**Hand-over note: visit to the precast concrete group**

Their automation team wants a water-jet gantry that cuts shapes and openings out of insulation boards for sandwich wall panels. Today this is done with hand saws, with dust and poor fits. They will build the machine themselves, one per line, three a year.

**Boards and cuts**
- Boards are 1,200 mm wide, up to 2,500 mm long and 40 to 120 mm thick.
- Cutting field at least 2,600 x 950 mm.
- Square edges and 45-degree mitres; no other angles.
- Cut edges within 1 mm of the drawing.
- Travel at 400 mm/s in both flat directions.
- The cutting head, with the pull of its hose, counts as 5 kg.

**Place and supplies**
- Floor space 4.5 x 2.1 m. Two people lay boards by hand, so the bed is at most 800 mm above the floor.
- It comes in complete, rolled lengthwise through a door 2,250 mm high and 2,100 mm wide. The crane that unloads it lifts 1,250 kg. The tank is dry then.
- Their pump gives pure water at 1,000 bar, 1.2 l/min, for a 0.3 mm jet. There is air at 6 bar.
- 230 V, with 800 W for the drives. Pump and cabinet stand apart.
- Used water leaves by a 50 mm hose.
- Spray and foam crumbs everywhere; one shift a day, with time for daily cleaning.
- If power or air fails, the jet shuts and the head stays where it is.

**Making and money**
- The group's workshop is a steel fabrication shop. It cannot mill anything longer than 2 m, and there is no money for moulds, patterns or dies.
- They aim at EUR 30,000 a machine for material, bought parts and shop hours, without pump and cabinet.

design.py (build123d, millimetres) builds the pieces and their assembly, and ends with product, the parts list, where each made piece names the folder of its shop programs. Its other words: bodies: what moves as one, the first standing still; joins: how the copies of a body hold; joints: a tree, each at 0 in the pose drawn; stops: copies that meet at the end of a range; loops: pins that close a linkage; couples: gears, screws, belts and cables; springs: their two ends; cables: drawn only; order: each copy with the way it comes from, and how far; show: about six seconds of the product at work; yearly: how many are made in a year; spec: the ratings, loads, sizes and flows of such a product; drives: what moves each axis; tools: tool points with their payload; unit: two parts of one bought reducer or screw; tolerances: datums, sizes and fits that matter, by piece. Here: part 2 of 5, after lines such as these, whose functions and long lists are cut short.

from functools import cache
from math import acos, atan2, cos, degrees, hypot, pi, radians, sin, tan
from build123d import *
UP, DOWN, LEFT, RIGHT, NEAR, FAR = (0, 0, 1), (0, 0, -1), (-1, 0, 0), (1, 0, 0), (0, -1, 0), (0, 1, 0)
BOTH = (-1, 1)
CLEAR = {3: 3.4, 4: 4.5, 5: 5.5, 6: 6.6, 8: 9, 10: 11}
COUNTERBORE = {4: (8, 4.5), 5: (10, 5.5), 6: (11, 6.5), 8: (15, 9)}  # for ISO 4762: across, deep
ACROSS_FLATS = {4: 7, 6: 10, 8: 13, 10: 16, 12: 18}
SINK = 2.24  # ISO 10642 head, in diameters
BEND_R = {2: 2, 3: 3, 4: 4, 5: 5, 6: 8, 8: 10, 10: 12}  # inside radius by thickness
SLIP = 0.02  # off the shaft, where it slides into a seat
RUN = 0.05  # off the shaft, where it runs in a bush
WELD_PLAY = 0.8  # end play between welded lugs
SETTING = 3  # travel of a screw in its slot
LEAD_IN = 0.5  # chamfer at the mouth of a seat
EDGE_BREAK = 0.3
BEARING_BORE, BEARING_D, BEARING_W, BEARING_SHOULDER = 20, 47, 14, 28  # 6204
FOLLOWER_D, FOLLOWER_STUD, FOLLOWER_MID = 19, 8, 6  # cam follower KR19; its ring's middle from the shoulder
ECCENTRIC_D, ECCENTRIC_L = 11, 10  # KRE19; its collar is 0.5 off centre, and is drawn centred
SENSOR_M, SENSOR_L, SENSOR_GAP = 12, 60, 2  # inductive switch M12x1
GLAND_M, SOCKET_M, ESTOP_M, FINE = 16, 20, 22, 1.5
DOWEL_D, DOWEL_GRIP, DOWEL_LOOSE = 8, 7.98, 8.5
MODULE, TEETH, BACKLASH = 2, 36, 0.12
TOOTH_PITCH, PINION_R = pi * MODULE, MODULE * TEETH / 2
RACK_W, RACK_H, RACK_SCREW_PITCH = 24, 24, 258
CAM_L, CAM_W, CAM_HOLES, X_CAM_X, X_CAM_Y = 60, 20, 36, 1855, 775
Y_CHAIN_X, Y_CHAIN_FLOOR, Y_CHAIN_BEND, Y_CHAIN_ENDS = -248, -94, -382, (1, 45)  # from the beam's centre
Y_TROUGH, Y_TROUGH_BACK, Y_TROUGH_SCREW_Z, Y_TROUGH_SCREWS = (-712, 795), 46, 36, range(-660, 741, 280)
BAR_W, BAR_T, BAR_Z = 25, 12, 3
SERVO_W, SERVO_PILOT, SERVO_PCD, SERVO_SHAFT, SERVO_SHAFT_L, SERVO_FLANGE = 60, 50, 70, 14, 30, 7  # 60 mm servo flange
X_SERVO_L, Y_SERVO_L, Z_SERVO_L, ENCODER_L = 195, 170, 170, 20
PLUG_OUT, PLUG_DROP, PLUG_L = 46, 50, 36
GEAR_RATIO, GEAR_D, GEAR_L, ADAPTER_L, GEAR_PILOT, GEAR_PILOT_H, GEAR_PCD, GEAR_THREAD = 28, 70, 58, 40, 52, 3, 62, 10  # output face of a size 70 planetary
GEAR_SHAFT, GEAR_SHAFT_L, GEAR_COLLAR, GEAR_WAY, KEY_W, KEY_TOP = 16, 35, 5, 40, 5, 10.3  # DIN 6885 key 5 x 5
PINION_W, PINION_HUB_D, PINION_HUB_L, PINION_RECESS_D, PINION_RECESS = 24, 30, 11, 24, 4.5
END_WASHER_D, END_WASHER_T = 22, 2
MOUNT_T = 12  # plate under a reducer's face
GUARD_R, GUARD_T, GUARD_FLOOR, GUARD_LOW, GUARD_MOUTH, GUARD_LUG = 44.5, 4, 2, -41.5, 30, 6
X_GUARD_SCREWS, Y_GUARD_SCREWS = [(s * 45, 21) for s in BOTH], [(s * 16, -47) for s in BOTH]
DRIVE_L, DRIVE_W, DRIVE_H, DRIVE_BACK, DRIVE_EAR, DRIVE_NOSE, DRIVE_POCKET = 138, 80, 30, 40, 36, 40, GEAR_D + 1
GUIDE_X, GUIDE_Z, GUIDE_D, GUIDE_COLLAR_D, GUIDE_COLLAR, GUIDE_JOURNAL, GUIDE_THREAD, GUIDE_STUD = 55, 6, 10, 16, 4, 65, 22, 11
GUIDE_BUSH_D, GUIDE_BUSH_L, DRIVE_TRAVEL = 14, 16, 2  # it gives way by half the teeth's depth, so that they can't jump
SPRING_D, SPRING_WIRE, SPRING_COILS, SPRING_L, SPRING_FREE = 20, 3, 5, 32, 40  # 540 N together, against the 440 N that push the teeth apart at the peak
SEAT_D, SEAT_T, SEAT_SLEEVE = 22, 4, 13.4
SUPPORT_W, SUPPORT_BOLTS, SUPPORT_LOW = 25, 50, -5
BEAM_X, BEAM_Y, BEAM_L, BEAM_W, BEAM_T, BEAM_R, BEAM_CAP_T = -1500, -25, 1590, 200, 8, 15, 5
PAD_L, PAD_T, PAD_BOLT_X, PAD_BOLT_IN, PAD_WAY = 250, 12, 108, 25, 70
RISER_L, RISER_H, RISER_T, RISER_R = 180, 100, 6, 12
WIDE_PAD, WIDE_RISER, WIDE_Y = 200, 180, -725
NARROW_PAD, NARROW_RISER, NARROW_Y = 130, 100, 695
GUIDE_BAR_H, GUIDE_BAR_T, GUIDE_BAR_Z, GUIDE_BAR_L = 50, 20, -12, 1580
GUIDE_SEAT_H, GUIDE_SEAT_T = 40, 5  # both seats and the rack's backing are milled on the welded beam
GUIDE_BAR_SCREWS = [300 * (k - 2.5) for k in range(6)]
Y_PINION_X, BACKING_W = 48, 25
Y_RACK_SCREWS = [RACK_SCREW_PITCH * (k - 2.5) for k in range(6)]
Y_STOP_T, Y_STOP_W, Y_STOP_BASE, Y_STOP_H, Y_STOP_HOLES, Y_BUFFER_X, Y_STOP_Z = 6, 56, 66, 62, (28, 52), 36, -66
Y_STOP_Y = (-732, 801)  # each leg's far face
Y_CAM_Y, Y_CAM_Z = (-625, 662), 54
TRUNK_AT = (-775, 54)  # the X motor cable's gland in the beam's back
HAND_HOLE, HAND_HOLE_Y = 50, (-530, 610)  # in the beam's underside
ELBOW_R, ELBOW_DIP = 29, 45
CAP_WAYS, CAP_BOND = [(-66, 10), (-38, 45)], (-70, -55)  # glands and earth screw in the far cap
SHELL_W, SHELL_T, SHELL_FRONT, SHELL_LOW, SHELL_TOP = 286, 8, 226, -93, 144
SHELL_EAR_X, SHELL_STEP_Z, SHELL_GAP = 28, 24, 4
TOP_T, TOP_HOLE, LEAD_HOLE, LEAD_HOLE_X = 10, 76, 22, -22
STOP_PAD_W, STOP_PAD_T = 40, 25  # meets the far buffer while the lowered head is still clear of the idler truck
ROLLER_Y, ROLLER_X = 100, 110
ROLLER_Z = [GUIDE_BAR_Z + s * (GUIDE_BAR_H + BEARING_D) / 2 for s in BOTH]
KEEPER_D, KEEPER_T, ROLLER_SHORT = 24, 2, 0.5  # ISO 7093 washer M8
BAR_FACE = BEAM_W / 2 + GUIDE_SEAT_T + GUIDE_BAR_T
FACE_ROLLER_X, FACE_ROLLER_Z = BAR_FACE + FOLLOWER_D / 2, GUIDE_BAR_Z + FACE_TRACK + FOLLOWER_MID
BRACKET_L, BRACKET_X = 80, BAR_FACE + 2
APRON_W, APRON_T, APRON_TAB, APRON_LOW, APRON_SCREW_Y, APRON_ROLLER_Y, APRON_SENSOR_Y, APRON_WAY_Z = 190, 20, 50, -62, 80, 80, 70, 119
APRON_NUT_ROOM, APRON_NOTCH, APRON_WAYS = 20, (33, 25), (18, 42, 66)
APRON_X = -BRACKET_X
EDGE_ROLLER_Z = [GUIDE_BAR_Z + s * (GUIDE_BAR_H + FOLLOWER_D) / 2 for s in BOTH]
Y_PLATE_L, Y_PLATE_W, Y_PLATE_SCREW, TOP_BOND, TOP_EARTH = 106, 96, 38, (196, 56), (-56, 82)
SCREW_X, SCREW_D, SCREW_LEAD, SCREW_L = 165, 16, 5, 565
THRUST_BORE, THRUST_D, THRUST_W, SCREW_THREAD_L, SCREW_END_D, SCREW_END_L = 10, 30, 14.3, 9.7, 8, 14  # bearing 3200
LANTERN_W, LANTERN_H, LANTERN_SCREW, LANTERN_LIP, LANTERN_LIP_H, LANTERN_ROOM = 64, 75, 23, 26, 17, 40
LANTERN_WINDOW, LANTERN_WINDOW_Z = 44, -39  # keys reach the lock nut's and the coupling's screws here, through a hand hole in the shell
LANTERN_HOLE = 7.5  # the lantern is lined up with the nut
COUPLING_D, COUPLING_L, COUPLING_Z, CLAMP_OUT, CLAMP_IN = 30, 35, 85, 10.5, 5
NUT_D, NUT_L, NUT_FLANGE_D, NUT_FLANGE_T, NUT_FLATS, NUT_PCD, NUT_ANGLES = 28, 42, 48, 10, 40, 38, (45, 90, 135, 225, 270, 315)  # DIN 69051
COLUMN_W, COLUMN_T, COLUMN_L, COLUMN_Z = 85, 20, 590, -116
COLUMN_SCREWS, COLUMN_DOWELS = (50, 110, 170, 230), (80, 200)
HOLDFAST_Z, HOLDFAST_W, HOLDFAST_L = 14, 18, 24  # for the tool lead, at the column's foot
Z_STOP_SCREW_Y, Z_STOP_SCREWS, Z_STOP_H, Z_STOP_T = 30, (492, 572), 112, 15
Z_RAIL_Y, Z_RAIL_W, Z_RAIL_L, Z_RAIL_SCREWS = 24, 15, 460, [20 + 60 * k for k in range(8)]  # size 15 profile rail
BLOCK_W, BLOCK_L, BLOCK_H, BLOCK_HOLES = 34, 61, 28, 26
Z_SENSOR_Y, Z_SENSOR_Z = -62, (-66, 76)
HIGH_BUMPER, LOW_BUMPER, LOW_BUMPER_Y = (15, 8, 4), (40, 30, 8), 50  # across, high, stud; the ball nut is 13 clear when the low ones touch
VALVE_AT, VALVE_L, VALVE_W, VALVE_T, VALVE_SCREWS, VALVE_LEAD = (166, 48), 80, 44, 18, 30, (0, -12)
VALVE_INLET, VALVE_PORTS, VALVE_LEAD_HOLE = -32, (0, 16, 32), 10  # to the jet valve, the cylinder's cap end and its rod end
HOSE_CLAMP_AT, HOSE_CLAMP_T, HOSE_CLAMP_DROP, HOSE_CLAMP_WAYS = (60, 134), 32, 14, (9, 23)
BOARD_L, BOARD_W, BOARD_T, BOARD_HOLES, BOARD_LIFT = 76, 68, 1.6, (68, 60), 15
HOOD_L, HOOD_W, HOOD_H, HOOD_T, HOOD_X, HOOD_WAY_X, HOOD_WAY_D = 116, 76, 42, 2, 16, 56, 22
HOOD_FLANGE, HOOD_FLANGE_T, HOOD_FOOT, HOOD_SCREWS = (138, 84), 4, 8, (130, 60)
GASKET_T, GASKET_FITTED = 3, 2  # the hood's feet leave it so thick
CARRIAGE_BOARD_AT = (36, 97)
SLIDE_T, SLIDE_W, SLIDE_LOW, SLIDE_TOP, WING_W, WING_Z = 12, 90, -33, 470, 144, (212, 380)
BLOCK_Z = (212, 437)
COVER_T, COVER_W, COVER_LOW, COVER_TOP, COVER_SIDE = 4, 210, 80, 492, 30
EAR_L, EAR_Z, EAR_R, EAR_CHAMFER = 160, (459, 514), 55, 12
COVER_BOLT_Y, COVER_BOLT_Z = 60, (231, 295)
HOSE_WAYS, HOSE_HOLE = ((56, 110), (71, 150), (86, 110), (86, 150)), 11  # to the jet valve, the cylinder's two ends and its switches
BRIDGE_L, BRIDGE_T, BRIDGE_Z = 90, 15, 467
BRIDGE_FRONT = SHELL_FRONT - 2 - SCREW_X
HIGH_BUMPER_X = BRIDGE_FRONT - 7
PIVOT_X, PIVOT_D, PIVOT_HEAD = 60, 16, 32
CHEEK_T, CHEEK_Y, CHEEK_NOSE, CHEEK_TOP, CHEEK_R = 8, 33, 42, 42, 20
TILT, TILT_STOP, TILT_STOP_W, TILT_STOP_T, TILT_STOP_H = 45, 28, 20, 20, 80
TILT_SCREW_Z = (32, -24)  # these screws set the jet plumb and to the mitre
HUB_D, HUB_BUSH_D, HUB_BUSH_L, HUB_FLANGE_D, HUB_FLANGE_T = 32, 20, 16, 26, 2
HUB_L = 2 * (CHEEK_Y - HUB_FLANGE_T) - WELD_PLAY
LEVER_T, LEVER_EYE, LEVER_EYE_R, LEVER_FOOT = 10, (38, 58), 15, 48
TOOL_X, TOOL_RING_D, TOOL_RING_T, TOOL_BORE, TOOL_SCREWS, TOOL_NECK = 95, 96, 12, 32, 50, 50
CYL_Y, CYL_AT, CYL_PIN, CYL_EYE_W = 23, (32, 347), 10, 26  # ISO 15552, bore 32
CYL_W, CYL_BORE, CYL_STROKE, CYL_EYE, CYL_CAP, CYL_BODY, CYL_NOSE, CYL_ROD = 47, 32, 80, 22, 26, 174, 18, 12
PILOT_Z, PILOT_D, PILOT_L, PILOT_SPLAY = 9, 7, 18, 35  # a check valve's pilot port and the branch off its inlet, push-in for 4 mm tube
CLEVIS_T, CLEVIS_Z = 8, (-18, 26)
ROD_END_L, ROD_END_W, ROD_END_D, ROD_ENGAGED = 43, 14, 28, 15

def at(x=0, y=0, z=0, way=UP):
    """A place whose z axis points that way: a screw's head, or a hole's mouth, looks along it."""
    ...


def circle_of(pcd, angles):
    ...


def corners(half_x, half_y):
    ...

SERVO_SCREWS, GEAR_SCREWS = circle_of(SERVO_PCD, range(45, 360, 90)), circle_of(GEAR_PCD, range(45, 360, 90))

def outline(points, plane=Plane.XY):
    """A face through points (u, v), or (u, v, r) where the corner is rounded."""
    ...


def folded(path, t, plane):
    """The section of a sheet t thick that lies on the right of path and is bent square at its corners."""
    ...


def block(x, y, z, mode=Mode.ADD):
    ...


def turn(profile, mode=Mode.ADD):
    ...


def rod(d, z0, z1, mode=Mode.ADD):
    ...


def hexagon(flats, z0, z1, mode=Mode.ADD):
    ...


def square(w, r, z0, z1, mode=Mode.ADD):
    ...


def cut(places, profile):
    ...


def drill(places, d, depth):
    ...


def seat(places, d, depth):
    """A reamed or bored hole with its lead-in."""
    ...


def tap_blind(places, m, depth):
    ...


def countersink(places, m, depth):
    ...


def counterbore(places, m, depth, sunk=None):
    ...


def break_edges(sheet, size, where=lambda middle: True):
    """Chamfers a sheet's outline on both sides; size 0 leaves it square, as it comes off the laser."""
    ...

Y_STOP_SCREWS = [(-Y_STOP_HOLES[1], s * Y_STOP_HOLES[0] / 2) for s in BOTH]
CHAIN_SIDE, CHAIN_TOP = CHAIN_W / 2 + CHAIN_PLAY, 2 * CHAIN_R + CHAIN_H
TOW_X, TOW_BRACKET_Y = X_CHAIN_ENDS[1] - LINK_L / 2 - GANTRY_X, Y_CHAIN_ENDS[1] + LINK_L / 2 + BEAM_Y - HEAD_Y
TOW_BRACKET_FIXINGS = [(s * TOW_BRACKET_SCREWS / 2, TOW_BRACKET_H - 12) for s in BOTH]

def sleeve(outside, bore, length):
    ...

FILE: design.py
def gear_seat():
    """Pilot bore and screws for a reducer whose face lies at z = 0."""
    seat([(0, 0, 0)], GEAR_PILOT, GEAR_PILOT_H + 1)
    drill([(0, 0, 0)], GEAR_WAY, MOUNT_T)
    counterbore([at(x, y, -MOUNT_T, DOWN) for x, y in GEAR_SCREWS], 5, MOUNT_T)


def make_drive_plate():
    l, w, ear = DRIVE_L / 2, DRIVE_W / 2, DRIVE_BACK - DRIVE_EAR
    with BuildPart() as p:
        half = [(l, DRIVE_BACK, 3), (l, ear, 3), (w, ear, 6.5), (w, -DRIVE_NOSE, 10)]
        extrude(outline(half + [(-x, y, r) for x, y, r in half[::-1]], Plane.XY.offset(-MOUNT_T)), DRIVE_H)
        rod(DRIVE_POCKET, 0, DRIVE_H, Mode.SUBTRACT)
        gear_seat()
        seat([at(s * GUIDE_X, DRIVE_BACK, GUIDE_Z, FAR) for s in BOTH], GUIDE_BUSH_D, DRIVE_EAR)
        tap_blind([at(x, y, -MOUNT_T, DOWN) for x, y in X_GUARD_SCREWS], 4, 7.5)
    return p.part


def pinion_guard(screws, floor):
    """A shroud under a reducer's plate, open toward the rack on +y."""
    with BuildPart() as p:
        rod(2 * GUARD_R, GUARD_LOW - floor, -MOUNT_T)
        with BuildSketch(Plane.XY.offset(-MOUNT_T)), Locations((0, screws[0][1])):
            SlotCenterToCenter(2 * screws[1][0], 12)
        extrude(amount=-GUARD_LUG)
        rod(2 * (GUARD_R - GUARD_T), GUARD_LOW, -MOUNT_T, Mode.SUBTRACT)
        block((-GUARD_R, GUARD_R), (GUARD_MOUTH, GUARD_R), (GUARD_LOW - floor, -MOUNT_T), Mode.SUBTRACT)
        drill([(x, y, -MOUNT_T) for x, y in screws], CLEAR[4], GUARD_LUG)
    return p.part


def make_x_guard():
    return pinion_guard(X_GUARD_SCREWS, GUARD_FLOOR)


def make_y_guard():
    return pinion_guard(Y_GUARD_SCREWS, 0)  # the beam's top closes it from below


def make_guide_shaft():
    """z = 0 is the collar's face on the support; the journal points up."""
    r, fit, top, low = (GUIDE_D - RUN) / 2, (GUIDE_D - SLIP) / 2, GUIDE_COLLAR + GUIDE_JOURNAL, 3 - SUPPORT_W
    with BuildPart() as p:
        turn([(0, -SUPPORT_W - GUIDE_STUD), (3.2, -SUPPORT_W - GUIDE_STUD), (4, 0.8 - SUPPORT_W - GUIDE_STUD), (4, low), (fit - 0.5, low), (fit, low + 0.5), (fit, 0),
              (GUIDE_COLLAR_D / 2, 0), (GUIDE_COLLAR_D / 2, GUIDE_COLLAR), (r, GUIDE_COLLAR), (r, top - 0.5), (r - 0.5, top), (4, top),
              (4, top + GUIDE_THREAD - 0.8), (3.2, top + GUIDE_THREAD), (0, top + GUIDE_THREAD)])
    return p.part


def make_spring_seat():
    with BuildPart() as p:
        rod(SEAT_D, 0, SEAT_T)
        rod(SEAT_SLEEVE, DRIVE_TRAVEL - SPRING_L, 0)
        rod(GUIDE_D + 0.2, -SPRING_L, SEAT_T, Mode.SUBTRACT)
    return p.part


def make_mesh_spring():  # drawn as the room that its coils take
    return sleeve(SPRING_D, SPRING_D - 2 * SPRING_WIRE, SPRING_L)


def gear_outline():
    """Involute teeth of 20 degrees, one of them on +x."""
    base, tip, root = PINION_R * cos(radians(20)), PINION_R + MODULE, PINION_R - 1.25 * MODULE
    involute = lambda a: tan(a) - a
    half = lambda r: (TOOTH_PITCH / 2 - BACKLASH) / (2 * PINION_R) + involute(radians(20)) - involute(acos(min(base / r, 1)))
    point = lambda r, a: Vector(r * cos(a), r * sin(a))
    radii, step, edges = [base + (tip - base) * (k / 5) ** 1.5 for k in range(6)], 2 * pi / TEETH, []
    for a in (k * step for k in range(TEETH)):
        rise, fall = [point(r, a - half(r)) for r in radii], [point(r, a + half(r)) for r in radii[::-1]]
        edges += [Edge.make_line(point(root, a - half(root)), rise[0]), Edge.make_spline(rise), Edge.make_three_point_arc(rise[-1], point(tip, a), fall[0]),
                  Edge.make_spline(fall), Edge.make_line(fall[-1], point(root, a + half(root))),
                  Edge.make_three_point_arc(point(root, a + half(root)), point(root, a + step / 2), point(root, a + step - half(root)))]
    return Face(Wire(edges))


def make_pinion():
    top, r = PINION_W + PINION_HUB_L, GEAR_SHAFT / 2
    with BuildPart() as p:
        extrude(gear_outline(), PINION_W, dir=UP)
        rod(PINION_HUB_D, PINION_W, top)
        turn([(0, 0), (PINION_RECESS_D / 2, 0), (PINION_RECESS_D / 2, PINION_RECESS), (r, PINION_RECESS), (r, top - 0.5), (r + 0.5, top), (0, top)], Mode.SUBTRACT)
        block((0, KEY_TOP), (-KEY_W / 2, KEY_W / 2), (0, top), Mode.SUBTRACT)
    return p.part


def make_end_washer():
    return sleeve(END_WASHER_D, CLEAR[5], END_WASHER_T)


# ---- Risers and beam
def pad_bolts(width):
    return corners(PAD_BOLT_X, width / 2 - PAD_BOLT_IN)


PAD_DOWELS = [(s * PAD_BOLT_X, 0) for s in BOTH]
PAD_HOLES, FLANGE_HOLES = (10, (DOWEL_GRIP, DOWEL_GRIP)), (CLEAR[10], (DOWEL_D, DOWEL_LOOSE))  # the beam is set square about the first dowel


def pad(width, bolt_hole, dowel_holes):
    with BuildPart() as p:
        with BuildSketch():
            RectangleRounded(PAD_L, width, 5)
            Circle(PAD_WAY / 2, mode=Mode.SUBTRACT)
        extrude(amount=PAD_T)
        drill([(x, y, PAD_T) for x, y in pad_bolts(width)], bolt_hole, PAD_T)
        for (x, y), d in zip(PAD_DOWELS, dowel_holes):
            seat([(x, y, PAD_T)], d, PAD_T)
    return p.part


def make_wide_pad():
    return pad(WIDE_PAD, *PAD_HOLES)


def make_narrow_pad():
    return pad(NARROW_PAD, *PAD_HOLES)


def make_wide_flange():
    return pad(WIDE_PAD, *FLANGE_HOLES)


def make_narrow_flange():
    return pad(NARROW_PAD, *FLANGE_HOLES)


BOARD_SCREWS = corners(BOARD_HOLES[0] / 2, BOARD_HOLES[1] / 2)
HOOD_FIXINGS = [(HOOD_X + x, y) for x, y in corners(HOOD_SCREWS[0] / 2, HOOD_SCREWS[1] / 2)]
RISER_BOARD, CARRIAGE_BOARD = at(-RISER_L / 2, -HOOD_X, RISER_H / 2, LEFT), at(*CARRIAGE_BOARD_AT, TOP_T)
NEAR_ESTOP, FAR_ESTOP = at(-BEAM_W / 2, -715, 50, LEFT), at(0, NARROW_RISER / 2, RISER_H / 2, FAR)


def board_seat(place, wall):
    """Threads for a sensor board and its hood, and the way for their leads."""
    drill([place * Pos(x, y) for x, y in BOARD_SCREWS + HOOD_FIXINGS], 3, wall)
    drill([place * Pos(HOOD_WAY_X, 0)], HOOD_WAY_D, wall)


def hollow_section(w, h, t, r, plane=Plane.XY):
    with BuildSketch(plane) as s:
        RectangleRounded(w, h, r)
        RectangleRounded(w - 2 * t, h - 2 * t, r - t, mode=Mode.SUBTRACT)
    return s.sketch


def make_wide_riser():
    with BuildPart() as p:
        extrude(hollow_section(RISER_L, WIDE_RISER, RISER_T, RISER_R), RISER_H)
        board_seat(RISER_BOARD, RISER_T)
    return p.part


def make_narrow_riser():
    with BuildPart() as p:
        extrude(hollow_section(RISER_L, NARROW_RISER, RISER_T, RISER_R), RISER_H)
        drill([FAR_ESTOP], ESTOP_M, RISER_T)
    return p.part


Y_STOPS = [Location(Plane((BEAM_W / 2, y, Y_STOP_Z), x_dir=FAR, z_dir=RIGHT)) for y in Y_STOP_Y]
Y_CAMS = [at(-BEAM_W / 2, y, Y_CAM_Z, LEFT) for y in Y_CAM_Y]
BEAM_ELBOW = at(-BEAM_W / 2, *TRUNK_AT, LEFT) * Rot(0, 0, -ELBOW_DIP)
HAND_HOLES = [at(0, y, -BEAM_W / 2, DOWN) for y in HAND_HOLE_Y]
TROUGH_FIXINGS = [at(-BEAM_W / 2, y, Y_CHAIN_FLOOR + Y_TROUGH_SCREW_Z, LEFT) for y in Y_TROUGH_SCREWS]


def make_beam():
    half = BEAM_W / 2
    with BuildPart() as p:
        extrude(hollow_section(BEAM_W, BEAM_W, BEAM_T, BEAM_R, Plane.XZ), BEAM_L / 2, both=True)
        drill([at(s * half, y, GUIDE_BAR_Z, way) for s, way in ((1, RIGHT), (-1, LEFT)) for y in GUIDE_BAR_SCREWS], 8, BEAM_T)
        drill([stop * Pos(x, y) for stop in Y_STOPS for x, y in Y_STOP_SCREWS], 8, BEAM_T)
        drill([cam * Pos(s * CAM_HOLES / 2, 0) for cam in Y_CAMS for s in BOTH] + TROUGH_FIXINGS, 6, BEAM_T)
        drill([BEAM_ELBOW], GLAND_M, BEAM_T)
        drill(HAND_HOLES, HAND_HOLE, BEAM_T)
        drill([NEAR_ESTOP], ESTOP_M, BEAM_T)
        drill([at(0, y - BEAM_Y, -half, DOWN) for y in (WIDE_Y, NARROW_Y)], PAD_WAY, BEAM_T)
    return p.part


def beam_cap(ways):
    with BuildPart() as p:
        square(BEAM_W, BEAM_R, 0, BEAM_CAP_T)
        if ways:
            drill([(x, -z, BEAM_CAP_T) for x, z in ways], GLAND_M, BEAM_CAP_T)
            drill([(CAP_BOND[0], -CAP_BOND[1], BEAM_CAP_T)], 5, BEAM_CAP_T)
    return p.part


def make_near_beam_cap():
    return beam_cap([])


def make_far_beam_cap():
    return beam_cap(CAP_WAYS)


def make_rack_backing():
    with BuildPart() as p:
        block((-BACKING_W, 0), (-BEAM_L / 2, BEAM_L / 2), (0, BACKING_W))
        chamfer(p.faces().filter_by(Axis.Y).edges(), EDGE_BREAK)
        drill([at(0, y, RACK_H / 2, RIGHT) for y in Y_RACK_SCREWS], CLEAR[6], BACKING_W)
    return p.part


def make_guide_seat():
    with BuildPart() as p:
        block((-GUIDE_BAR_L / 2, GUIDE_BAR_L / 2), (-GUIDE_SEAT_H / 2, GUIDE_SEAT_H / 2), (0, GUIDE_SEAT_T))
        drill([(x, 0, GUIDE_SEAT_T) for x in GUIDE_BAR_SCREWS], CLEAR[8], GUIDE_SEAT_T)
    return p.part


def make_guide_bar():
    with BuildPart() as p:
        block((-GUIDE_BAR_L / 2, GUIDE_BAR_L / 2), (-GUIDE_BAR_H / 2, GUIDE_BAR_H / 2), (0, GUIDE_BAR_T))
        chamfer(p.faces().filter_by(Axis.X).edges(), EDGE_BREAK)
        countersink([(x, 0, GUIDE_BAR_T) for x in GUIDE_BAR_SCREWS], 8, GUIDE_BAR_T)
    return p.part


# ---- Carriage
ROLLER_AXLES = [(s * ROLLER_Y, z) for s in BOTH for z in ROLLER_Z]
VALVE_SEAT, HOSE_CLAMP_SEAT = at(VALVE_AT[0], SHELL_W / 2, VALVE_AT[1], FAR), at(HOSE_CLAMP_AT[0], SHELL_W / 2, HOSE_CLAMP_AT[1], FAR)
VALVE_FIXINGS = [VALVE_SEAT * Pos(s * VALVE_SCREWS / 2, 0) for s in BOTH]
SHELL_HAND_HOLE = at(SCREW_X, SHELL_W / 2, SHELL_TOP + LANTERN_WINDOW_Z, FAR)
LANTERN_SCREWS = corners(LANTERN_SCREW, LANTERN_SCREW)
Y_PLATE_SCREWS = corners(Y_PLATE_SCREW, Y_PLATE_SCREW)
APRON_MID = APRON_X - APRON_T / 2


def make_carriage_shell(edge=EDGE_BREAK):
    half, beam = SHELL_W / 2, BEAM_W / 2 + SHELL_GAP
    with BuildPart() as p:
        path = [(SHELL_EAR_X, half), (SHELL_FRONT, half), (SHELL_FRONT, -half), (SHELL_EAR_X, -half)]
        extrude(folded(path, SHELL_T, Plane.XY.offset(SHELL_LOW)), SHELL_TOP - SHELL_LOW)
        bar = BAR_FACE + SHELL_GAP
        extrude(outline([(0, SHELL_LOW), (bar, SHELL_LOW), (bar, SHELL_STEP_Z, 4), (beam, SHELL_STEP_Z), (beam, beam, 8), (0, beam)], Plane.XZ), half, both=True, mode=Mode.SUBTRACT)
        break_edges(p, edge)
        drill([at(SHELL_FRONT, y, z, RIGHT) for y, z in ROLLER_AXLES], CLEAR[10], SHELL_T)
        drill([at(SHELL_FRONT, 0, COLUMN_Z + z, RIGHT) for z in COLUMN_SCREWS], 8, SHELL_T)
        seat([at(SHELL_FRONT, 0, COLUMN_Z + z, RIGHT) for z in COLUMN_DOWELS], DOWEL_D, SHELL_T)
        drill([at(SHELL_FRONT, Z_SENSOR_Y, z, RIGHT) for z in Z_SENSOR_Z], SENSOR_M, SHELL_T)
        drill(VALVE_FIXINGS, 4, SHELL_T)
        drill([VALVE_SEAT * Pos(*VALVE_LEAD)], VALVE_LEAD_HOLE, SHELL_T)
        drill([HOSE_CLAMP_SEAT * Pos(0, HOSE_CLAMP_DROP)], 5, SHELL_T)
        drill([SHELL_HAND_HOLE], HAND_HOLE, SHELL_T)
    return p.part


def make_stop_pad():
    with BuildPart() as p:
        block((-STOP_PAD_W / 2, STOP_PAD_W / 2), (0, STOP_PAD_T), (-STOP_PAD_W / 2, STOP_PAD_W / 2))
    return p.part


def make_carriage_top(edge=EDGE_BREAK):
    r, back = BEND_R[SHELL_T] + SHELL_T, APRON_X - APRON_T - 6
    with BuildPart() as p:
        half = [(back, APRON_W / 2, 5), (SHELL_EAR_X - 100, APRON_W / 2, 20), (SHELL_EAR_X - 52, SHELL_W / 2, 20), (SHELL_FRONT, SHELL_W / 2, r)]
        extrude(outline(half + [(x, -y, r) for x, y, r in half[::-1]]), TOP_T)
        break_edges(p, edge)
        with BuildSketch():
            with Locations((Y_PINION_X, 0)):
                Circle(TOP_HOLE / 2)
                with Locations(*Y_PLATE_SCREWS):
                    SlotCenterToCenter(SETTING, CLEAR[8])
            with Locations(*[(APRON_MID, s * APRON_SCREW_Y) for s in BOTH]):
                SlotCenterToCenter(SETTING, CLEAR[8])
        extrude(amount=TOP_T, mode=Mode.SUBTRACT)
        drill([(LEAD_HOLE_X, 0, TOP_T)], LEAD_HOLE, TOP_T)
        board_seat(CARRIAGE_BOARD, TOP_T)
        drill([(SCREW_X, 0, TOP_T)], LANTERN_LIP, TOP_T)
        drill([(SCREW_X + x, y, TOP_T) for x, y in LANTERN_SCREWS], LANTERN_HOLE, TOP_T)
        drill([(*TOP_BOND, TOP_T), (*TOP_EARTH, TOP_T)], 5, TOP_T)
        drill([(SCREW_X, s * LOW_BUMPER_Y, TOP_T) for s in BOTH], LOW_BUMPER[2], TOP_T)
    return p.part


def make_roller_bracket():
    with BuildPart() as p:
        block((0, BRACKET_L), (-BAR_W / 2, BAR_W / 2), (0, BAR_T))
        seat([at(FACE_ROLLER_X - BRACKET_X, 0, 0, DOWN)], FOLLOWER_STUD, BAR_T)
    return p.part


ROLLER_AXLE_L = SHELL_FRONT - SHELL_T - ROLLER_X


def make_roller_axle():
    """z = 0 is the bearing's outer face."""
    r, body = (BEARING_BORE - SLIP) / 2, BEARING_SHOULDER / 2
    with BuildPart() as p:
        turn([(0, ROLLER_SHORT), (r - 0.5, ROLLER_SHORT), (r, ROLLER_SHORT + 0.5), (r, BEARING_W), (body - 0.5, BEARING_W), (body, BEARING_W + 0.5),
              (body, ROLLER_AXLE_L - 0.5), (body - 0.5, ROLLER_AXLE_L), (0, ROLLER_AXLE_L)])
        tap_blind([(0, 0, ROLLER_AXLE_L)], 10, 18)
        tap_blind([at(0, 0, ROLLER_SHORT, DOWN)], 8, 16)
    return p.part


def make_apron():
    """x = 0 is the face toward the beam. The face rollers' studs pass through two ledges, with their nuts in the notches above."""
    w, tab, ledge = APRON_W / 2, APRON_TAB / 2, FACE_ROLLER_Z + BAR_T
    with BuildPart() as p:
        notch = [(w, ledge + APRON_NOTCH[1], 2), (w - APRON_NOTCH[0], ledge + APRON_NOTCH[1], 4), (w - APRON_NOTCH[0], ledge, 4), (w, ledge, 2)]
        half = [(w, SHELL_TOP, 2), *notch, (w, FACE_ROLLER_Z, 3), (tab, FACE_ROLLER_Z, 10), (tab, APRON_LOW, 10)]
        extrude(outline(half + [(-y, z, r) for y, z, r in half[::-1]], Plane.YZ), -APRON_T)
        drill([at(0, 0, z, RIGHT) for z in EDGE_ROLLER_Z], ECCENTRIC_D, APRON_T)
        drill([at(-APRON_T, 0, z, LEFT) for z in EDGE_ROLLER_Z], APRON_NUT_ROOM, APRON_T - BAR_T)
        drill([at(0, s * APRON_SENSOR_Y, Y_CAM_Z, RIGHT) for s in BOTH], SENSOR_M, APRON_T)
        drill([at(0, y, APRON_WAY_Z, RIGHT) for y in APRON_WAYS], GLAND_M, APRON_T)
        drill([at(0, TOW_BRACKET_Y + y, Y_CHAIN_FLOOR + CHAIN_TOP + z, RIGHT) for y, z in TOW_BRACKET_FIXINGS], 6, APRON_T)
        tap_blind([(-APRON_T / 2, s * APRON_SCREW_Y, SHELL_TOP) for s in BOTH], 8, 17)
        seat([at(BRACKET_X - FACE_ROLLER_X, s * APRON_ROLLER_Y, FACE_ROLLER_Z, DOWN) for s in BOTH], FOLLOWER_STUD, BAR_T)
    return p.part


def make_y_drive_plate():
    with BuildPart() as p:
        with BuildSketch():
            RectangleRounded(Y_PLATE_L, Y_PLATE_W, 8)
        extrude(amount=-MOUNT_T)
        gear_seat()
        drill([(-y, x, 0) for x, y in Y_GUARD_SCREWS], 4, MOUNT_T)
        drill([(x, y, 0) for x, y in Y_PLATE_SCREWS], 8, MOUNT_T)
    return p.part


def make_lantern():
    """z = 0 is the top, which carries the screw's bearing; the motor hangs below."""
    with BuildPart() as p:
        square(LANTERN_W, 4, -LANTERN_H, 0)
        turn([(0, 0), (THRUST_D / 2 + 0.5, 0), (THRUST_D / 2, -0.5), (THRUST_D / 2, -THRUST_W), (LANTERN_LIP / 2, -THRUST_W), (LANTERN_LIP / 2, -LANTERN_LIP_H),
              (LANTERN_ROOM / 2, -LANTERN_LIP_H), (LANTERN_ROOM / 2, 4 - LANTERN_H), (0, 4 - LANTERN_H)], Mode.SUBTRACT)
        seat([at(0, 0, -LANTERN_H, DOWN)], SERVO_PILOT, 4)
        tap_blind(LANTERN_SCREWS, 6, 13)
        tap_blind([at(x, y, -LANTERN_H, DOWN) for x, y in SERVO_SCREWS], 5, 11)
        drill([at(0, LANTERN_W / 2, LANTERN_WINDOW_Z, FAR)], LANTERN_WINDOW, LANTERN_W / 2)
    return p.part


Z_STOP_HOLES = [(s * Z_STOP_SCREW_Y, z) for s in BOTH for z in Z_STOP_SCREWS]
HOLDFAST_SEAT = at(COLUMN_T / 2 - 2, -COLUMN_W / 2, HOLDFAST_Z - 4, NEAR)


def make_column():
    with BuildPart() as p:
        block((0, COLUMN_T), (-COLUMN_W / 2, COLUMN_W / 2), (0, COLUMN_L))
        chamfer(p.faces().filter_by(Axis.Z).edges(), EDGE_BREAK)
        counterbore([at(COLUMN_T, y, z, RIGHT) for y, z in [(0, z) for z in COLUMN_SCREWS] + Z_STOP_HOLES], 8, COLUMN_T)
        seat([at(COLUMN_T, 0, z, RIGHT) for z in COLUMN_DOWELS], DOWEL_GRIP, COLUMN_T)  # drilled and reamed together with the shell, with the column set plumb
        tap_blind([at(COLUMN_T, s * Z_RAIL_Y, z, RIGHT) for s in BOTH for z in Z_RAIL_SCREWS], 4, 12)
        tap_blind([HOLDFAST_SEAT], 5, 8)
    return p.part


def make_z_stop():
    with BuildPart() as p:
        block((-Z_STOP_T, 0), (-COLUMN_W / 2, COLUMN_W / 2), (-Z_STOP_H, 0))
        drill([at(0, y, z - COLUMN_L, RIGHT) for y, z in Z_STOP_HOLES], 8, Z_STOP_T)
    return p.part


def make_hood():
    """z = 0 is the flange's face on the gasket."""
    with BuildPart() as p:
        with BuildSketch():
            RectangleRounded(HOOD_L, HOOD_W, 4)
        extrude(amount=HOOD_H)
        fillet(p.edges().group_by(Axis.Z)[-1], 3)
        with BuildSketch(Plane.XY.offset(-GASKET_FITTED)):
            RectangleRounded(*HOOD_FLANGE, 4)
        extrude(amount=GASKET_FITTED + HOOD_FLANGE_T)
        block((HOOD_FOOT - HOOD_FLANGE[0] / 2, HOOD_FLANGE[0] / 2 - HOOD_FOOT), (-HOOD_FLANGE[1], HOOD_FLANGE[1]), (-GASKET_FITTED, 0), Mode.SUBTRACT)
        with BuildSketch():
            RectangleRounded(HOOD_L - 2 * HOOD_T, HOOD_W - 2 * HOOD_T, 2)
        extrude(amount=HOOD_H - HOOD_T, mode=Mode.SUBTRACT)
        drill([(x - HOOD_X, y, HOOD_FLANGE_T) for x, y in HOOD_FIXINGS], CLEAR[3], HOOD_FLANGE_T + GASKET_FITTED)
    return p.part


def make_hood_gasket():
    with BuildPart() as p:
        with BuildSketch():
            RectangleRounded(HOOD_FLANGE[0] - 2 * HOOD_FOOT, HOOD_FLANGE[1], 4)
            RectangleRounded(HOOD_L - 2 * HOOD_T, HOOD_W - 2 * HOOD_T, 2, mode=Mode.SUBTRACT)
        extrude(amount=GASKET_T)
    return p.part


def make_sensor_board():
    with BuildPart() as p:
        block((-BOARD_L / 2, BOARD_L / 2), (-BOARD_W / 2, BOARD_W / 2), (0, BOARD_T))
        drill([(x, y, BOARD_T) for x, y in BOARD_SCREWS], 3.2, BOARD_T)
    return p.part


# ---- Slide and tool holder
BLOCK_PLACES = [(s * Z_RAIL_Y, z) for s in BOTH for z in BLOCK_Z]
BLOCK_SCREWS = [(y + i, z + j) for y, z in BLOCK_PLACES for i, j in corners(BLOCK_HOLES / 2, BLOCK_HOLES / 2)]
COVER_BOLTS = [(s * COVER_BOLT_Y, z) for s in BOTH for z in COVER_BOLT_Z]

NUT_SCREWS = circle_of(NUT_PCD, NUT_ANGLES)
TOOL_HOLES = corners(TOOL_SCREWS / 2, TOOL_SCREWS / 2)


def make_slide_plate(edge=EDGE_BREAK):
    w, wing = SLIDE_W / 2, WING_W / 2
    with BuildPart() as p:
        half = [(w, SLIDE_LOW, 4), (w, WING_Z[0], 6), (wing, WING_Z[0], 4), (wing, WING_Z[1], 4), (w, WING_Z[1], 6), (w, SLIDE_TOP, 4)]
        extrude(outline(half + [(-y, z, r) for y, z, r in half[::-1]], Plane.YZ), -SLIDE_T)
        break_edges(p, edge)
        counterbore([at(0, y, z, RIGHT) for y, z in BLOCK_SCREWS], 4, SLIDE_T)
        drill([at(0, y, z, RIGHT) for y, z in COVER_BOLTS], 8, SLIDE_T)
        drill([at(0, 0, 0, RIGHT)], CLEAR[8], SLIDE_T)
    return p.part


def make_z_cover(edge=EDGE_BREAK):
    half, bend = COVER_W / 2, COVER_T + BEND_R[COVER_T]
    with BuildPart() as p:
        extrude(folded([(-EAR_L, half), (0, half), (0, -half), (-EAR_L, -half)], COVER_T, Plane.XY.offset(COVER_LOW)), EAR_Z[1] - COVER_LOW)
        extrude(outline([(-EAR_L, COVER_LOW), (-COVER_SIDE, COVER_LOW), (-COVER_SIDE, EAR_Z[0], EAR_R), (-EAR_L, EAR_Z[0])], Plane.XZ), half, both=True, mode=Mode.SUBTRACT)
        step = [(0, COVER_TOP), (0, EAR_Z[1]), (-bend - 2 - EAR_CHAMFER, EAR_Z[1]), (-bend - 2, EAR_Z[1] - EAR_CHAMFER), (-bend - 2, COVER_TOP)]
        extrude(outline(step, Plane.XZ), half, both=True, mode=Mode.SUBTRACT)
        extrude(outline([(-SLIDE_W / 2, COVER_LOW), (-SLIDE_W / 2, SLIDE_LOW, 4), (SLIDE_W / 2, SLIDE_LOW, 4), (SLIDE_W / 2, COVER_LOW)], Plane.YZ), -COVER_T)
        break_edges(p, edge)
        drill([at(0, y, z, RIGHT) for y, z in COVER_BOLTS + [(0, 0)]], CLEAR[8], COVER_T)
        drill([at(0, y, z, RIGHT) for y, z in HOSE_WAYS], HOSE_HOLE, COVER_T)
    return p.part


def make_nut_bridge():
    with BuildPart() as p:
        block((BRIDGE_FRONT - BRIDGE_L, BRIDGE_FRONT), (COVER_T - COVER_W / 2, COVER_W / 2 - COVER_T), (0, BRIDGE_T))
        drill([(0, 0, BRIDGE_T)], NUT_D + 0.5, BRIDGE_T)
        drill([(x, y, BRIDGE_T) for x, y in NUT_SCREWS], 5, BRIDGE_T)
        drill([(HIGH_BUMPER_X, 0, BRIDGE_T)], HIGH_BUMPER[2], BRIDGE_T)
    return p.part


def make_cheek():
    with BuildPart() as p:
        extrude(outline([(-PIVOT_X, SLIDE_LOW), (CHEEK_NOSE, SLIDE_LOW, CHEEK_R), (CHEEK_NOSE, CHEEK_TOP - 10, CHEEK_R), (-PIVOT_X, CHEEK_TOP)], Plane.XZ), CHEEK_T / 2, both=True)
        seat([at(0, -CHEEK_T / 2, 0, NEAR)], PIVOT_D, CHEEK_T)
    return p.part


def make_clevis_lug():
    with BuildPart() as p:
        extrude(outline([(-CYL_AT[0], CLEVIS_Z[0]), (13, -12, 10), (13, 14, 12), (-CYL_AT[0], CLEVIS_Z[1])], Plane.XZ), CLEVIS_T / 2, both=True)
        seat([at(0, -CLEVIS_T / 2, 0, NEAR)], CYL_PIN, CLEVIS_T)
    return p.part


def make_tilt_stop():
    with BuildPart() as p:
        block((0, TILT_STOP_T), (-TILT_STOP_W / 2, TILT_STOP_W / 2), (SLIDE_LOW, SLIDE_LOW + TILT_STOP_H))
        drill([at(0, 0, z, LEFT) for z in (0, *TILT_SCREW_Z)], 8, TILT_STOP_T)
    return p.part


def make_holder_hub():
    r, bore, l = HUB_D / 2, HUB_BUSH_D / 2, HUB_L / 2
    with BuildPart() as p:
        turn([(bore, LEAD_IN - l), (bore + LEAD_IN, -l), (r - 0.5, -l), (r, 0.5 - l), (r, l - 0.5), (r - 0.5, l), (bore + LEAD_IN, l), (bore, l - LEAD_IN)])
    return p.part


def make_holder_lever():
    """Two flats, TILT apart, meet the tilt stop's screws at the ends of the swing."""
    swung = lambda x, z, a: (x * cos(radians(a)) - z * sin(radians(a)), x * sin(radians(a)) + z * cos(radians(a)))
    (ex, ez), r, t = LEVER_EYE, LEVER_EYE_R, TOOL_RING_T / 2
    with BuildPart() as p:
        back = [(-TILT_STOP, 40), (-TILT_STOP, 8), swung(1 - TILT_STOP, 0, TILT / 2), swung(-TILT_STOP, -8, TILT), swung(-TILT_STOP, -30, TILT)]
        front = [(20, -32, 8), (TILT_STOP, -t), (TILT_STOP, t), (LEVER_FOOT, t), (ex + r + 1, ez + r + 5, r)]
        extrude(outline(back + front, Plane.XZ), LEVER_T / 2, both=True)
        drill([at(0, LEVER_T / 2, 0, FAR)], HUB_D + 0.3, LEVER_T)
        seat([at(ex, -LEVER_T / 2, ez, NEAR)], 10, LEVER_T)
    return p.part


def make_tool_ring():
    with BuildPart() as p:
        with BuildSketch():
            Circle(TOOL_RING_D / 2)
            Rectangle(TOOL_X - HUB_D / 2, TOOL_NECK, align=(Align.MAX, Align.CENTER))
            with Locations((TILT_STOP - TOOL_X, 0)):
                Rectangle(TILT_STOP, LEVER_T + 0.4, align=(Align.MAX, Align.CENTER), mode=Mode.SUBTRACT)
            Circle(TOOL_BORE / 2, mode=Mode.SUBTRACT)
        extrude(amount=TOOL_RING_T / 2, both=True)
        drill([(x, y, TOOL_RING_T / 2) for x, y in TOOL_HOLES], 6, TOOL_RING_T)
    return p.part


TILT_PIN = (PIVOT_D, PIVOT_HEAD, 8, 2 * (CHEEK_Y + CHEEK_T), 12, 1.35)  # shank, head, its height, grip, groove for DIN 6799, its width
CLEVIS_GAP = CYL_EYE_W + WELD_PLAY
CYLINDER_PIN = (CYL_PIN, 16, 4, CLEVIS_GAP + 2 * CLEVIS_T, 8, 1.05)


def pin_profile(d, head, high, grip, groove, wide):
    r, z = (d - RUN) / 2, -grip - WELD_PLAY
    return [(0, high), (head / 2 - high / 2, high), (head / 2, high / 2), (head / 2, 0), (r, 0), (r, z), (groove / 2, z), (groove / 2, z - wide), (r, z - wide), (r, z - wide - 2), (r - 1, z - wide - 3), (0, z - wide - 3)]


def make_tilt_pin():
    with BuildPart() as p:
        turn(pin_profile(*TILT_PIN))
    return p.part


def make_cylinder_pin():
    with BuildPart() as p:
        turn(pin_profile(*CYLINDER_PIN))
    return p.part


ROD_SPACER = (15, 10.2, CYL_Y - (LEVER_T + ROD_END_W) / 2)


def make_rod_spacer():
    return sleeve(*ROD_SPACER)


# ---- Bought: fasteners
def shank(m, length):
    return [(m / 2, 0.6 - length), (m / 2 - 0.6, -length), (0, -length)]


KEY_SIZE = {3: 2.5, 4: 3, 5: 4, 6: 5, 8: 6, 10: 8}


@cache
def cap_screw(m, length):  # ISO 4762
    r = {3: 5.5, 4: 7, 5: 8.5, 6: 10, 8: 13, 10: 16}[m] / 2
    with BuildPart() as p:
        turn([(0, m), (0.9 * r, m), (r, 0.9 * m), (r, 0), (m / 2, 0), *shank(m, length)])
        hexagon(KEY_SIZE[m], 0.45 * m, m, Mode.SUBTRACT)
    return p.part


@cache
def sunk_screw(m, length):  # ISO 10642
    with BuildPart() as p:
        turn([(0, 0), (SINK * m / 2, 0), (m / 2, (1 - SINK) * m / 2), *shank(m, length)])
        hexagon(0.62 * m, -0.44 * m, 0, Mode.SUBTRACT)
    return p.part


@cache
def button_screw(m, length):  # ISO 7380
    r, h = {5: 9.5, 6: 10.5, 8: 14, 10: 17.5}[m] / 2, 0.55 * m
    with BuildPart() as p:
        turn([(0, h), (0.4 * r, h), (0.9 * r, 0.4 * h), (r, 0.15 * h), (r, 0), (m / 2, 0), *shank(m, length)])
        hexagon(0.6 * m, 0.35 * h, h, Mode.SUBTRACT)
    return p.part


def hex_head(m, h):
    flat, corner = ACROSS_FLATS[m] / 2, ACROSS_FLATS[m] / 2 / cos(pi / 6) + 0.01
    hexagon(2 * flat, 0, h)
    turn([(0, 0), (flat - 0.01, 0), (corner, 0.1 * m), (corner, h - 0.1 * m), (flat - 0.01, h), (0, h)], Mode.INTERSECT)


HEX_HEAD = {6: 4, 8: 5.3, 10: 6.4}


@cache
def hex_bolt(m, length):
    with BuildPart() as p:
        hex_head(m, HEX_HEAD[m])
        turn([(0, 0), (m / 2, 0), *shank(m, length)])
    return p.part


@cache
def nut(m, thin=False, locking=False):  # ISO 4032, ISO 4035, ISO 10511
    h = m / 2 if thin else {4: 3.2, 6: 5.2, 8: 6.8, 10: 8.4}[m]
    with BuildPart() as p:
        hex_head(m, h)
        if locking:
            top = h + max(0.3 * m, 1.8)
            turn([(0, h), (0.75 * m, h), (0.64 * m, top), (0, top)])
        rod(m, 0, 2 * m, Mode.SUBTRACT)
    return p.part


WASHER_T = {6: 1.6, 8: 1.6, 10: 2}


@cache
def washer(m):  # ISO 7089
    return sleeve(2 * m, {6: 6.4, 8: 8.4, 10: 10.5}[m], WASHER_T[m])


def dowel(length):  # ISO 2338
    r = DOWEL_D / 2
    with BuildPart() as p:
        turn([(0, 0), (r - 0.8, 0), (r, 0.8), (r, length - 0.8), (r - 0.8, length), (0, length)])
    return p.part


def circlip(outside, bore, t, gap):
    with BuildPart() as p:
        rod(outside, 0, t)
        rod(bore, 0, t, Mode.SUBTRACT)
        block((0, outside), (-gap / 2, gap / 2), (0, t), Mode.SUBTRACT)
    return p.part


def nail():
    with BuildPart() as p:
        turn([(0, 0), (4.5, 0), (4.5, -1), (2.1, -1), (2.1, -114), (0, -120)])
    return p.part


def board_spacer():
    with BuildPart() as p:
        hexagon(5.5, 0, BOARD_LIFT)
        rod(3, -5, 0)
        rod(3, 2, BOARD_LIFT, Mode.SUBTRACT)
    return p.part


# ---- Bought: bearings and guides
def bearing_rings(bore, outside, width, split):
    r = split / 2
    with BuildPart() as inner:
        turn([(bore / 2, 0), (r, 0), (r, width), (bore / 2, width)])
    with BuildPart() as outer:
        turn([(r + 0.05, 0.3), (outside / 2 - 3, 0.3), (outside / 2 - 3, 0), (outside / 2 - 0.3, 0), (outside / 2, 0.3), (outside / 2, width - 0.3), (outside / 2 - 0.3, width),
              (outside / 2 - 3, width), (outside / 2 - 3, width - 0.3), (r + 0.05, width - 0.3)])
    return inner.part, outer.part


def cam_follower(eccentric):
    """Stud and ring; z = 0 is the shoulder, and the stud points down."""
    top = 2 * FOLLOWER_MID
    with BuildPart() as stud:
        turn([(0, top), (7.5, top), (7.5, top - 1), (6, top - 1), (6, 1), (7.5, 1), (7.5, 0), (FOLLOWER_STUD / 2, 0), *shank(FOLLOWER_STUD, 20)])
        hexagon(4, top - 5, top, Mode.SUBTRACT)
        if eccentric:
            rod(ECCENTRIC_D - SLIP, -ECCENTRIC_L, 0)
            hexagon(4, -20, -16, Mode.SUBTRACT)
    with BuildPart() as ring:
        r = FOLLOWER_D / 2
        turn([(7.6, 0.5), (r - 0.3, 0.5), (r, 0.8), (r, top - 0.8), (r - 0.3, top - 0.5), (7.6, top - 0.5), (7.6, top - 1.03), (6.03, top - 1.03), (6.03, 1.03), (7.6, 1.03)])
    return stud.part, ring.part


def wave_washer():  # drawn as the room that its waves take
    return sleeve(HUB_FLANGE_D, PIVOT_D + 0.5, WELD_PLAY)


def hub_bush():
    with BuildPart() as p:
        rod(HUB_FLANGE_D, 0, HUB_FLANGE_T)
        rod(HUB_BUSH_D, -HUB_BUSH_L, 0)
        rod(PIVOT_D, -HUB_BUSH_L, HUB_FLANGE_T, Mode.SUBTRACT)
    return p.part


def z_rail_section(play=0):
    w, h = Z_RAIL_W / 2 + play, Z_RAIL_W + play
    half = [(0, w), (4, w), (6, w - 2.5), (9, w - 2.5), (11, w), (h - 1.5, w), (h, w - 1.5)]
    return half + [(x, -y) for x, y in half[::-1]]


def z_rail():
    with BuildPart() as p:
        extrude(outline(z_rail_section()), Z_RAIL_L)
        cut([at(Z_RAIL_W, 0, z, RIGHT) for z in Z_RAIL_SCREWS], [(3.75, 0), (3.75, -5.3), (2.25, -5.3), (2.25, -Z_RAIL_W), (0, -Z_RAIL_W)])
    return p.part


def z_block():
    with BuildPart() as p:
        block((4.3, BLOCK_H), (-BLOCK_W / 2, BLOCK_W / 2), (-20, 20))
        block((4.6, BLOCK_H - 0.6), (0.5 - BLOCK_W / 2, BLOCK_W / 2 - 0.5), (-BLOCK_L / 2, BLOCK_L / 2))
        extrude(outline(z_rail_section(0.04)), BLOCK_L, both=True, mode=Mode.SUBTRACT)
        drill([at(BLOCK_H, y, z, RIGHT) for y, z in corners(BLOCK_HOLES / 2, BLOCK_HOLES / 2)], 4, 6)
    return p.part


# ---- Bought: drives
RACK_SUNK, RACK_THREAD = 11, 12
RACK_SLOT = 2  # the middle screw places the X rack; the others have this travel along it, for the scatter of the rail's holes


def rack(teeth, through=(), tapped=()):
    """Along x, its back at y = 0 and its teeth toward -y; both ends lie in the middle of a gap."""
    start, slope, tip, root = -teeth * TOOTH_PITCH / 2, tan(radians(20)), -RACK_W, 2.25 * MODULE - RACK_W
    foot, crest = TOOTH_PITCH / 4 + 1.25 * MODULE * slope, TOOTH_PITCH / 4 - MODULE * slope
    edge = [(start + (k + 0.5) * TOOTH_PITCH + x, y) for k in range(teeth) for x, y in ((-foot, root), (-crest, tip), (crest, tip), (foot, root))]
    with BuildPart() as p:
        extrude(outline([(start, 0), (start, root), *edge, (-start, root), (-start, 0)]), RACK_H)
        if through:
            counterbore([at(0, -RACK_W, RACK_H / 2, NEAR)], 6, RACK_W, RACK_SUNK)
            for width, depth in ((COUNTERBORE[6][0], RACK_SUNK), (CLEAR[6], RACK_W)):
                with BuildSketch(Plane.XZ.offset(RACK_W)), Locations(*[(x, RACK_H / 2) for x in through if x]):
                    SlotCenterToCenter(RACK_SLOT, width)
                extrude(amount=-depth, mode=Mode.SUBTRACT)
        if tapped:
            tap_blind([at(x, 0, RACK_H / 2, FAR) for x in tapped], 6, RACK_THREAD)
    return p.part


def servo_case(length):
    """Flange face at z = 0, shaft down, socket on -x."""
    with BuildPart() as p:
        square(SERVO_W, 5, 0, length - ENCODER_L)
        with BuildSketch(Plane.XY.offset(SERVO_FLANGE)), Locations(*corners(SERVO_W / 2, SERVO_W / 2)):
            RectangleRounded(21, 21, 4)
        extrude(amount=length, mode=Mode.SUBTRACT)
        turn([(0, length - ENCODER_L), (25, length - ENCODER_L), (24, length - 3), (21, length), (0, length)])
        rod(SERVO_PILOT - SLIP, -3, 0)
        drill([(x, y, SERVO_FLANGE) for x, y in SERVO_SCREWS], CLEAR[5], SERVO_FLANGE)
        turn([(0, -3), (7.05, -3), (7.05, 14.9), (15.5, 14.9), (15.5, length - 39.9), (5.05, length - 39.9), (5.05, length - 9), (0, length - 9)], Mode.SUBTRACT)
        block((-PLUG_OUT - 9, -SERVO_W / 2), (-9, 9), (length - PLUG_DROP + 10, length - ENCODER_L - 2))
        with Locations((-PLUG_OUT, 0, 0)):
            rod(15, length - PLUG_DROP, length - PLUG_DROP + 10)
    return p.part


def servo_rotor(length):
    r = (SERVO_SHAFT - SLIP) / 2
    with BuildPart() as p:
        turn([(0, -SERVO_SHAFT_L), (r - 0.5, -SERVO_SHAFT_L), (r, 0.5 - SERVO_SHAFT_L), (r, 15), (15, 15), (15, length - 40), (5, length - 40), (5, length - 10), (0, length - 10)])
    return p.part


def plug(m, length):
    """A keyed round plug whose ring screws on a socket; its cable leaves toward -z."""
    r = m / 2
    with BuildPart() as p:
        turn([(0, 0), (r, 0), (r, 8), (r + 2, 8), (r + 2, -6), (r + 0.5, -6), (r + 0.5, 10 - length), (r - 2, -length), (0, -length)])
    return p.part


def reducer():
    """Ring gear housing, motor adapter, input hub and output shaft; z = 0 is the output face."""
    top, pilot = GEAR_L + ADAPTER_L, (GEAR_PILOT - SLIP) / 2
    with BuildPart() as housing:
        turn([(10.05, -GEAR_PILOT_H), (pilot, -GEAR_PILOT_H), (pilot, 0), (GEAR_D / 2, 0), (GEAR_D / 2, GEAR_L), (22.5, GEAR_L), (22.5, 19.9), (10.05, 19.9)])
        drill([at(x, y, 0, DOWN) for x, y in GEAR_SCREWS], 5, GEAR_THREAD)
    with BuildPart() as adapter:
        square(SERVO_W, 5, GEAR_L, top)
        turn([(0, GEAR_L), (8.05, GEAR_L), (8.05, GEAR_L + 5), (15, GEAR_L + 5), (15, top - 4), (SERVO_PILOT / 2, top - 4), (SERVO_PILOT / 2, top), (0, top)], Mode.SUBTRACT)
        drill([(x, y, top) for x, y in SERVO_SCREWS], 5, 12)
    with BuildPart() as hub:
        turn([(0, GEAR_L + 0.5), (8, GEAR_L + 0.5), (8, GEAR_L + 5.1), (13, GEAR_L + 5.1), (13, top - 6), (SERVO_SHAFT / 2, top - 6), (SERVO_SHAFT / 2, top - SERVO_SHAFT_L - 1), (0, top - SERVO_SHAFT_L - 1)])
        block((0, 13), (-0.75, 0.75), (top - 22, top - 6), Mode.SUBTRACT)
    with BuildPart() as output:
        r = (GEAR_SHAFT - SLIP) / 2
        turn([(0, -GEAR_SHAFT_L), (r - 0.5, -GEAR_SHAFT_L), (r, 0.5 - GEAR_SHAFT_L), (r, -GEAR_COLLAR), (10, -GEAR_COLLAR), (10, 20), (22, 20), (22, GEAR_L - 0.1), (0, GEAR_L - 0.1)])
        block((4, KEY_TOP - 0.3), ((SLIP - KEY_W) / 2, (KEY_W - SLIP) / 2), (3 - GEAR_SHAFT_L, -GEAR_COLLAR - 2))
        drill([at(0, 0, -GEAR_SHAFT_L, DOWN)], 5, 12.5)
    return housing.part, adapter.part, hub.part, output.part


def ball_screw():
    """z = 0 is the shoulder on the bearing."""
    r, journal, low = (SCREW_D - RUN) / 2, (THRUST_BORE - SLIP) / 2, -THRUST_W - SCREW_THREAD_L
    with BuildPart() as p:
        turn([(0, SCREW_L), (r - 1.5, SCREW_L), (r, SCREW_L - 1.5), (r, 0), (journal, 0), (journal, low), ((SCREW_END_D - SLIP) / 2, low), ((SCREW_END_D - SLIP) / 2, low - SCREW_END_L), (0, low - SCREW_END_L)])
    return p.part


def screw_lock_nut():
    with BuildPart() as p:
        square(16, 4, 0, 8)
        rod(THRUST_BORE, 0, 8, Mode.SUBTRACT)
        drill([at(0, -8, 4.5, NEAR)], 2, 2)  # its set screw's socket
    return p.part


def ball_nut():
    with BuildPart() as p:
        rod(NUT_FLANGE_D, 0, NUT_FLANGE_T)
        block((-NUT_FLATS / 2, NUT_FLATS / 2), (-NUT_FLANGE_D, NUT_FLANGE_D), (0, NUT_FLANGE_T), Mode.INTERSECT)
        rod(NUT_D, NUT_FLANGE_T - NUT_L, 0)
        rod(SCREW_D, -NUT_L, NUT_L, Mode.SUBTRACT)
        drill([(x, y, NUT_FLANGE_T) for x, y in NUT_SCREWS], CLEAR[5], NUT_FLANGE_T)
    return p.part


def coupling():
    with BuildPart() as p:
        r, l = COUPLING_D / 2, COUPLING_L
        turn([(SERVO_SHAFT / 2, 0), (r, 0), (r, 12), (r - 2, 12), (r - 2, l - 12), (r, l - 12), (r, l), (SCREW_END_D / 2, l), (SCREW_END_D / 2, l / 2), (SERVO_SHAFT / 2, l / 2)])
        for z in (CLAMP_IN, l - CLAMP_IN):
            block((0, r), (-0.75, 0.75), (z - CLAMP_IN, z + CLAMP_IN), Mode.SUBTRACT)
            drill([at(CLAMP_OUT, r, z, FAR)], 3, r - 5)
    return p.part


CYL_FRONT = -CYL_EYE - CYL_BODY
CYL_PORTS = [at(0, CYL_W / 2, z, FAR) for z in (-CYL_EYE - CYL_CAP / 2, CYL_FRONT + CYL_CAP / 2)]
PILOT_PORTS = [Rot(0, 0, s * PILOT_SPLAY) * at(0, PILOT_L, PILOT_Z, FAR) for s in BOTH]
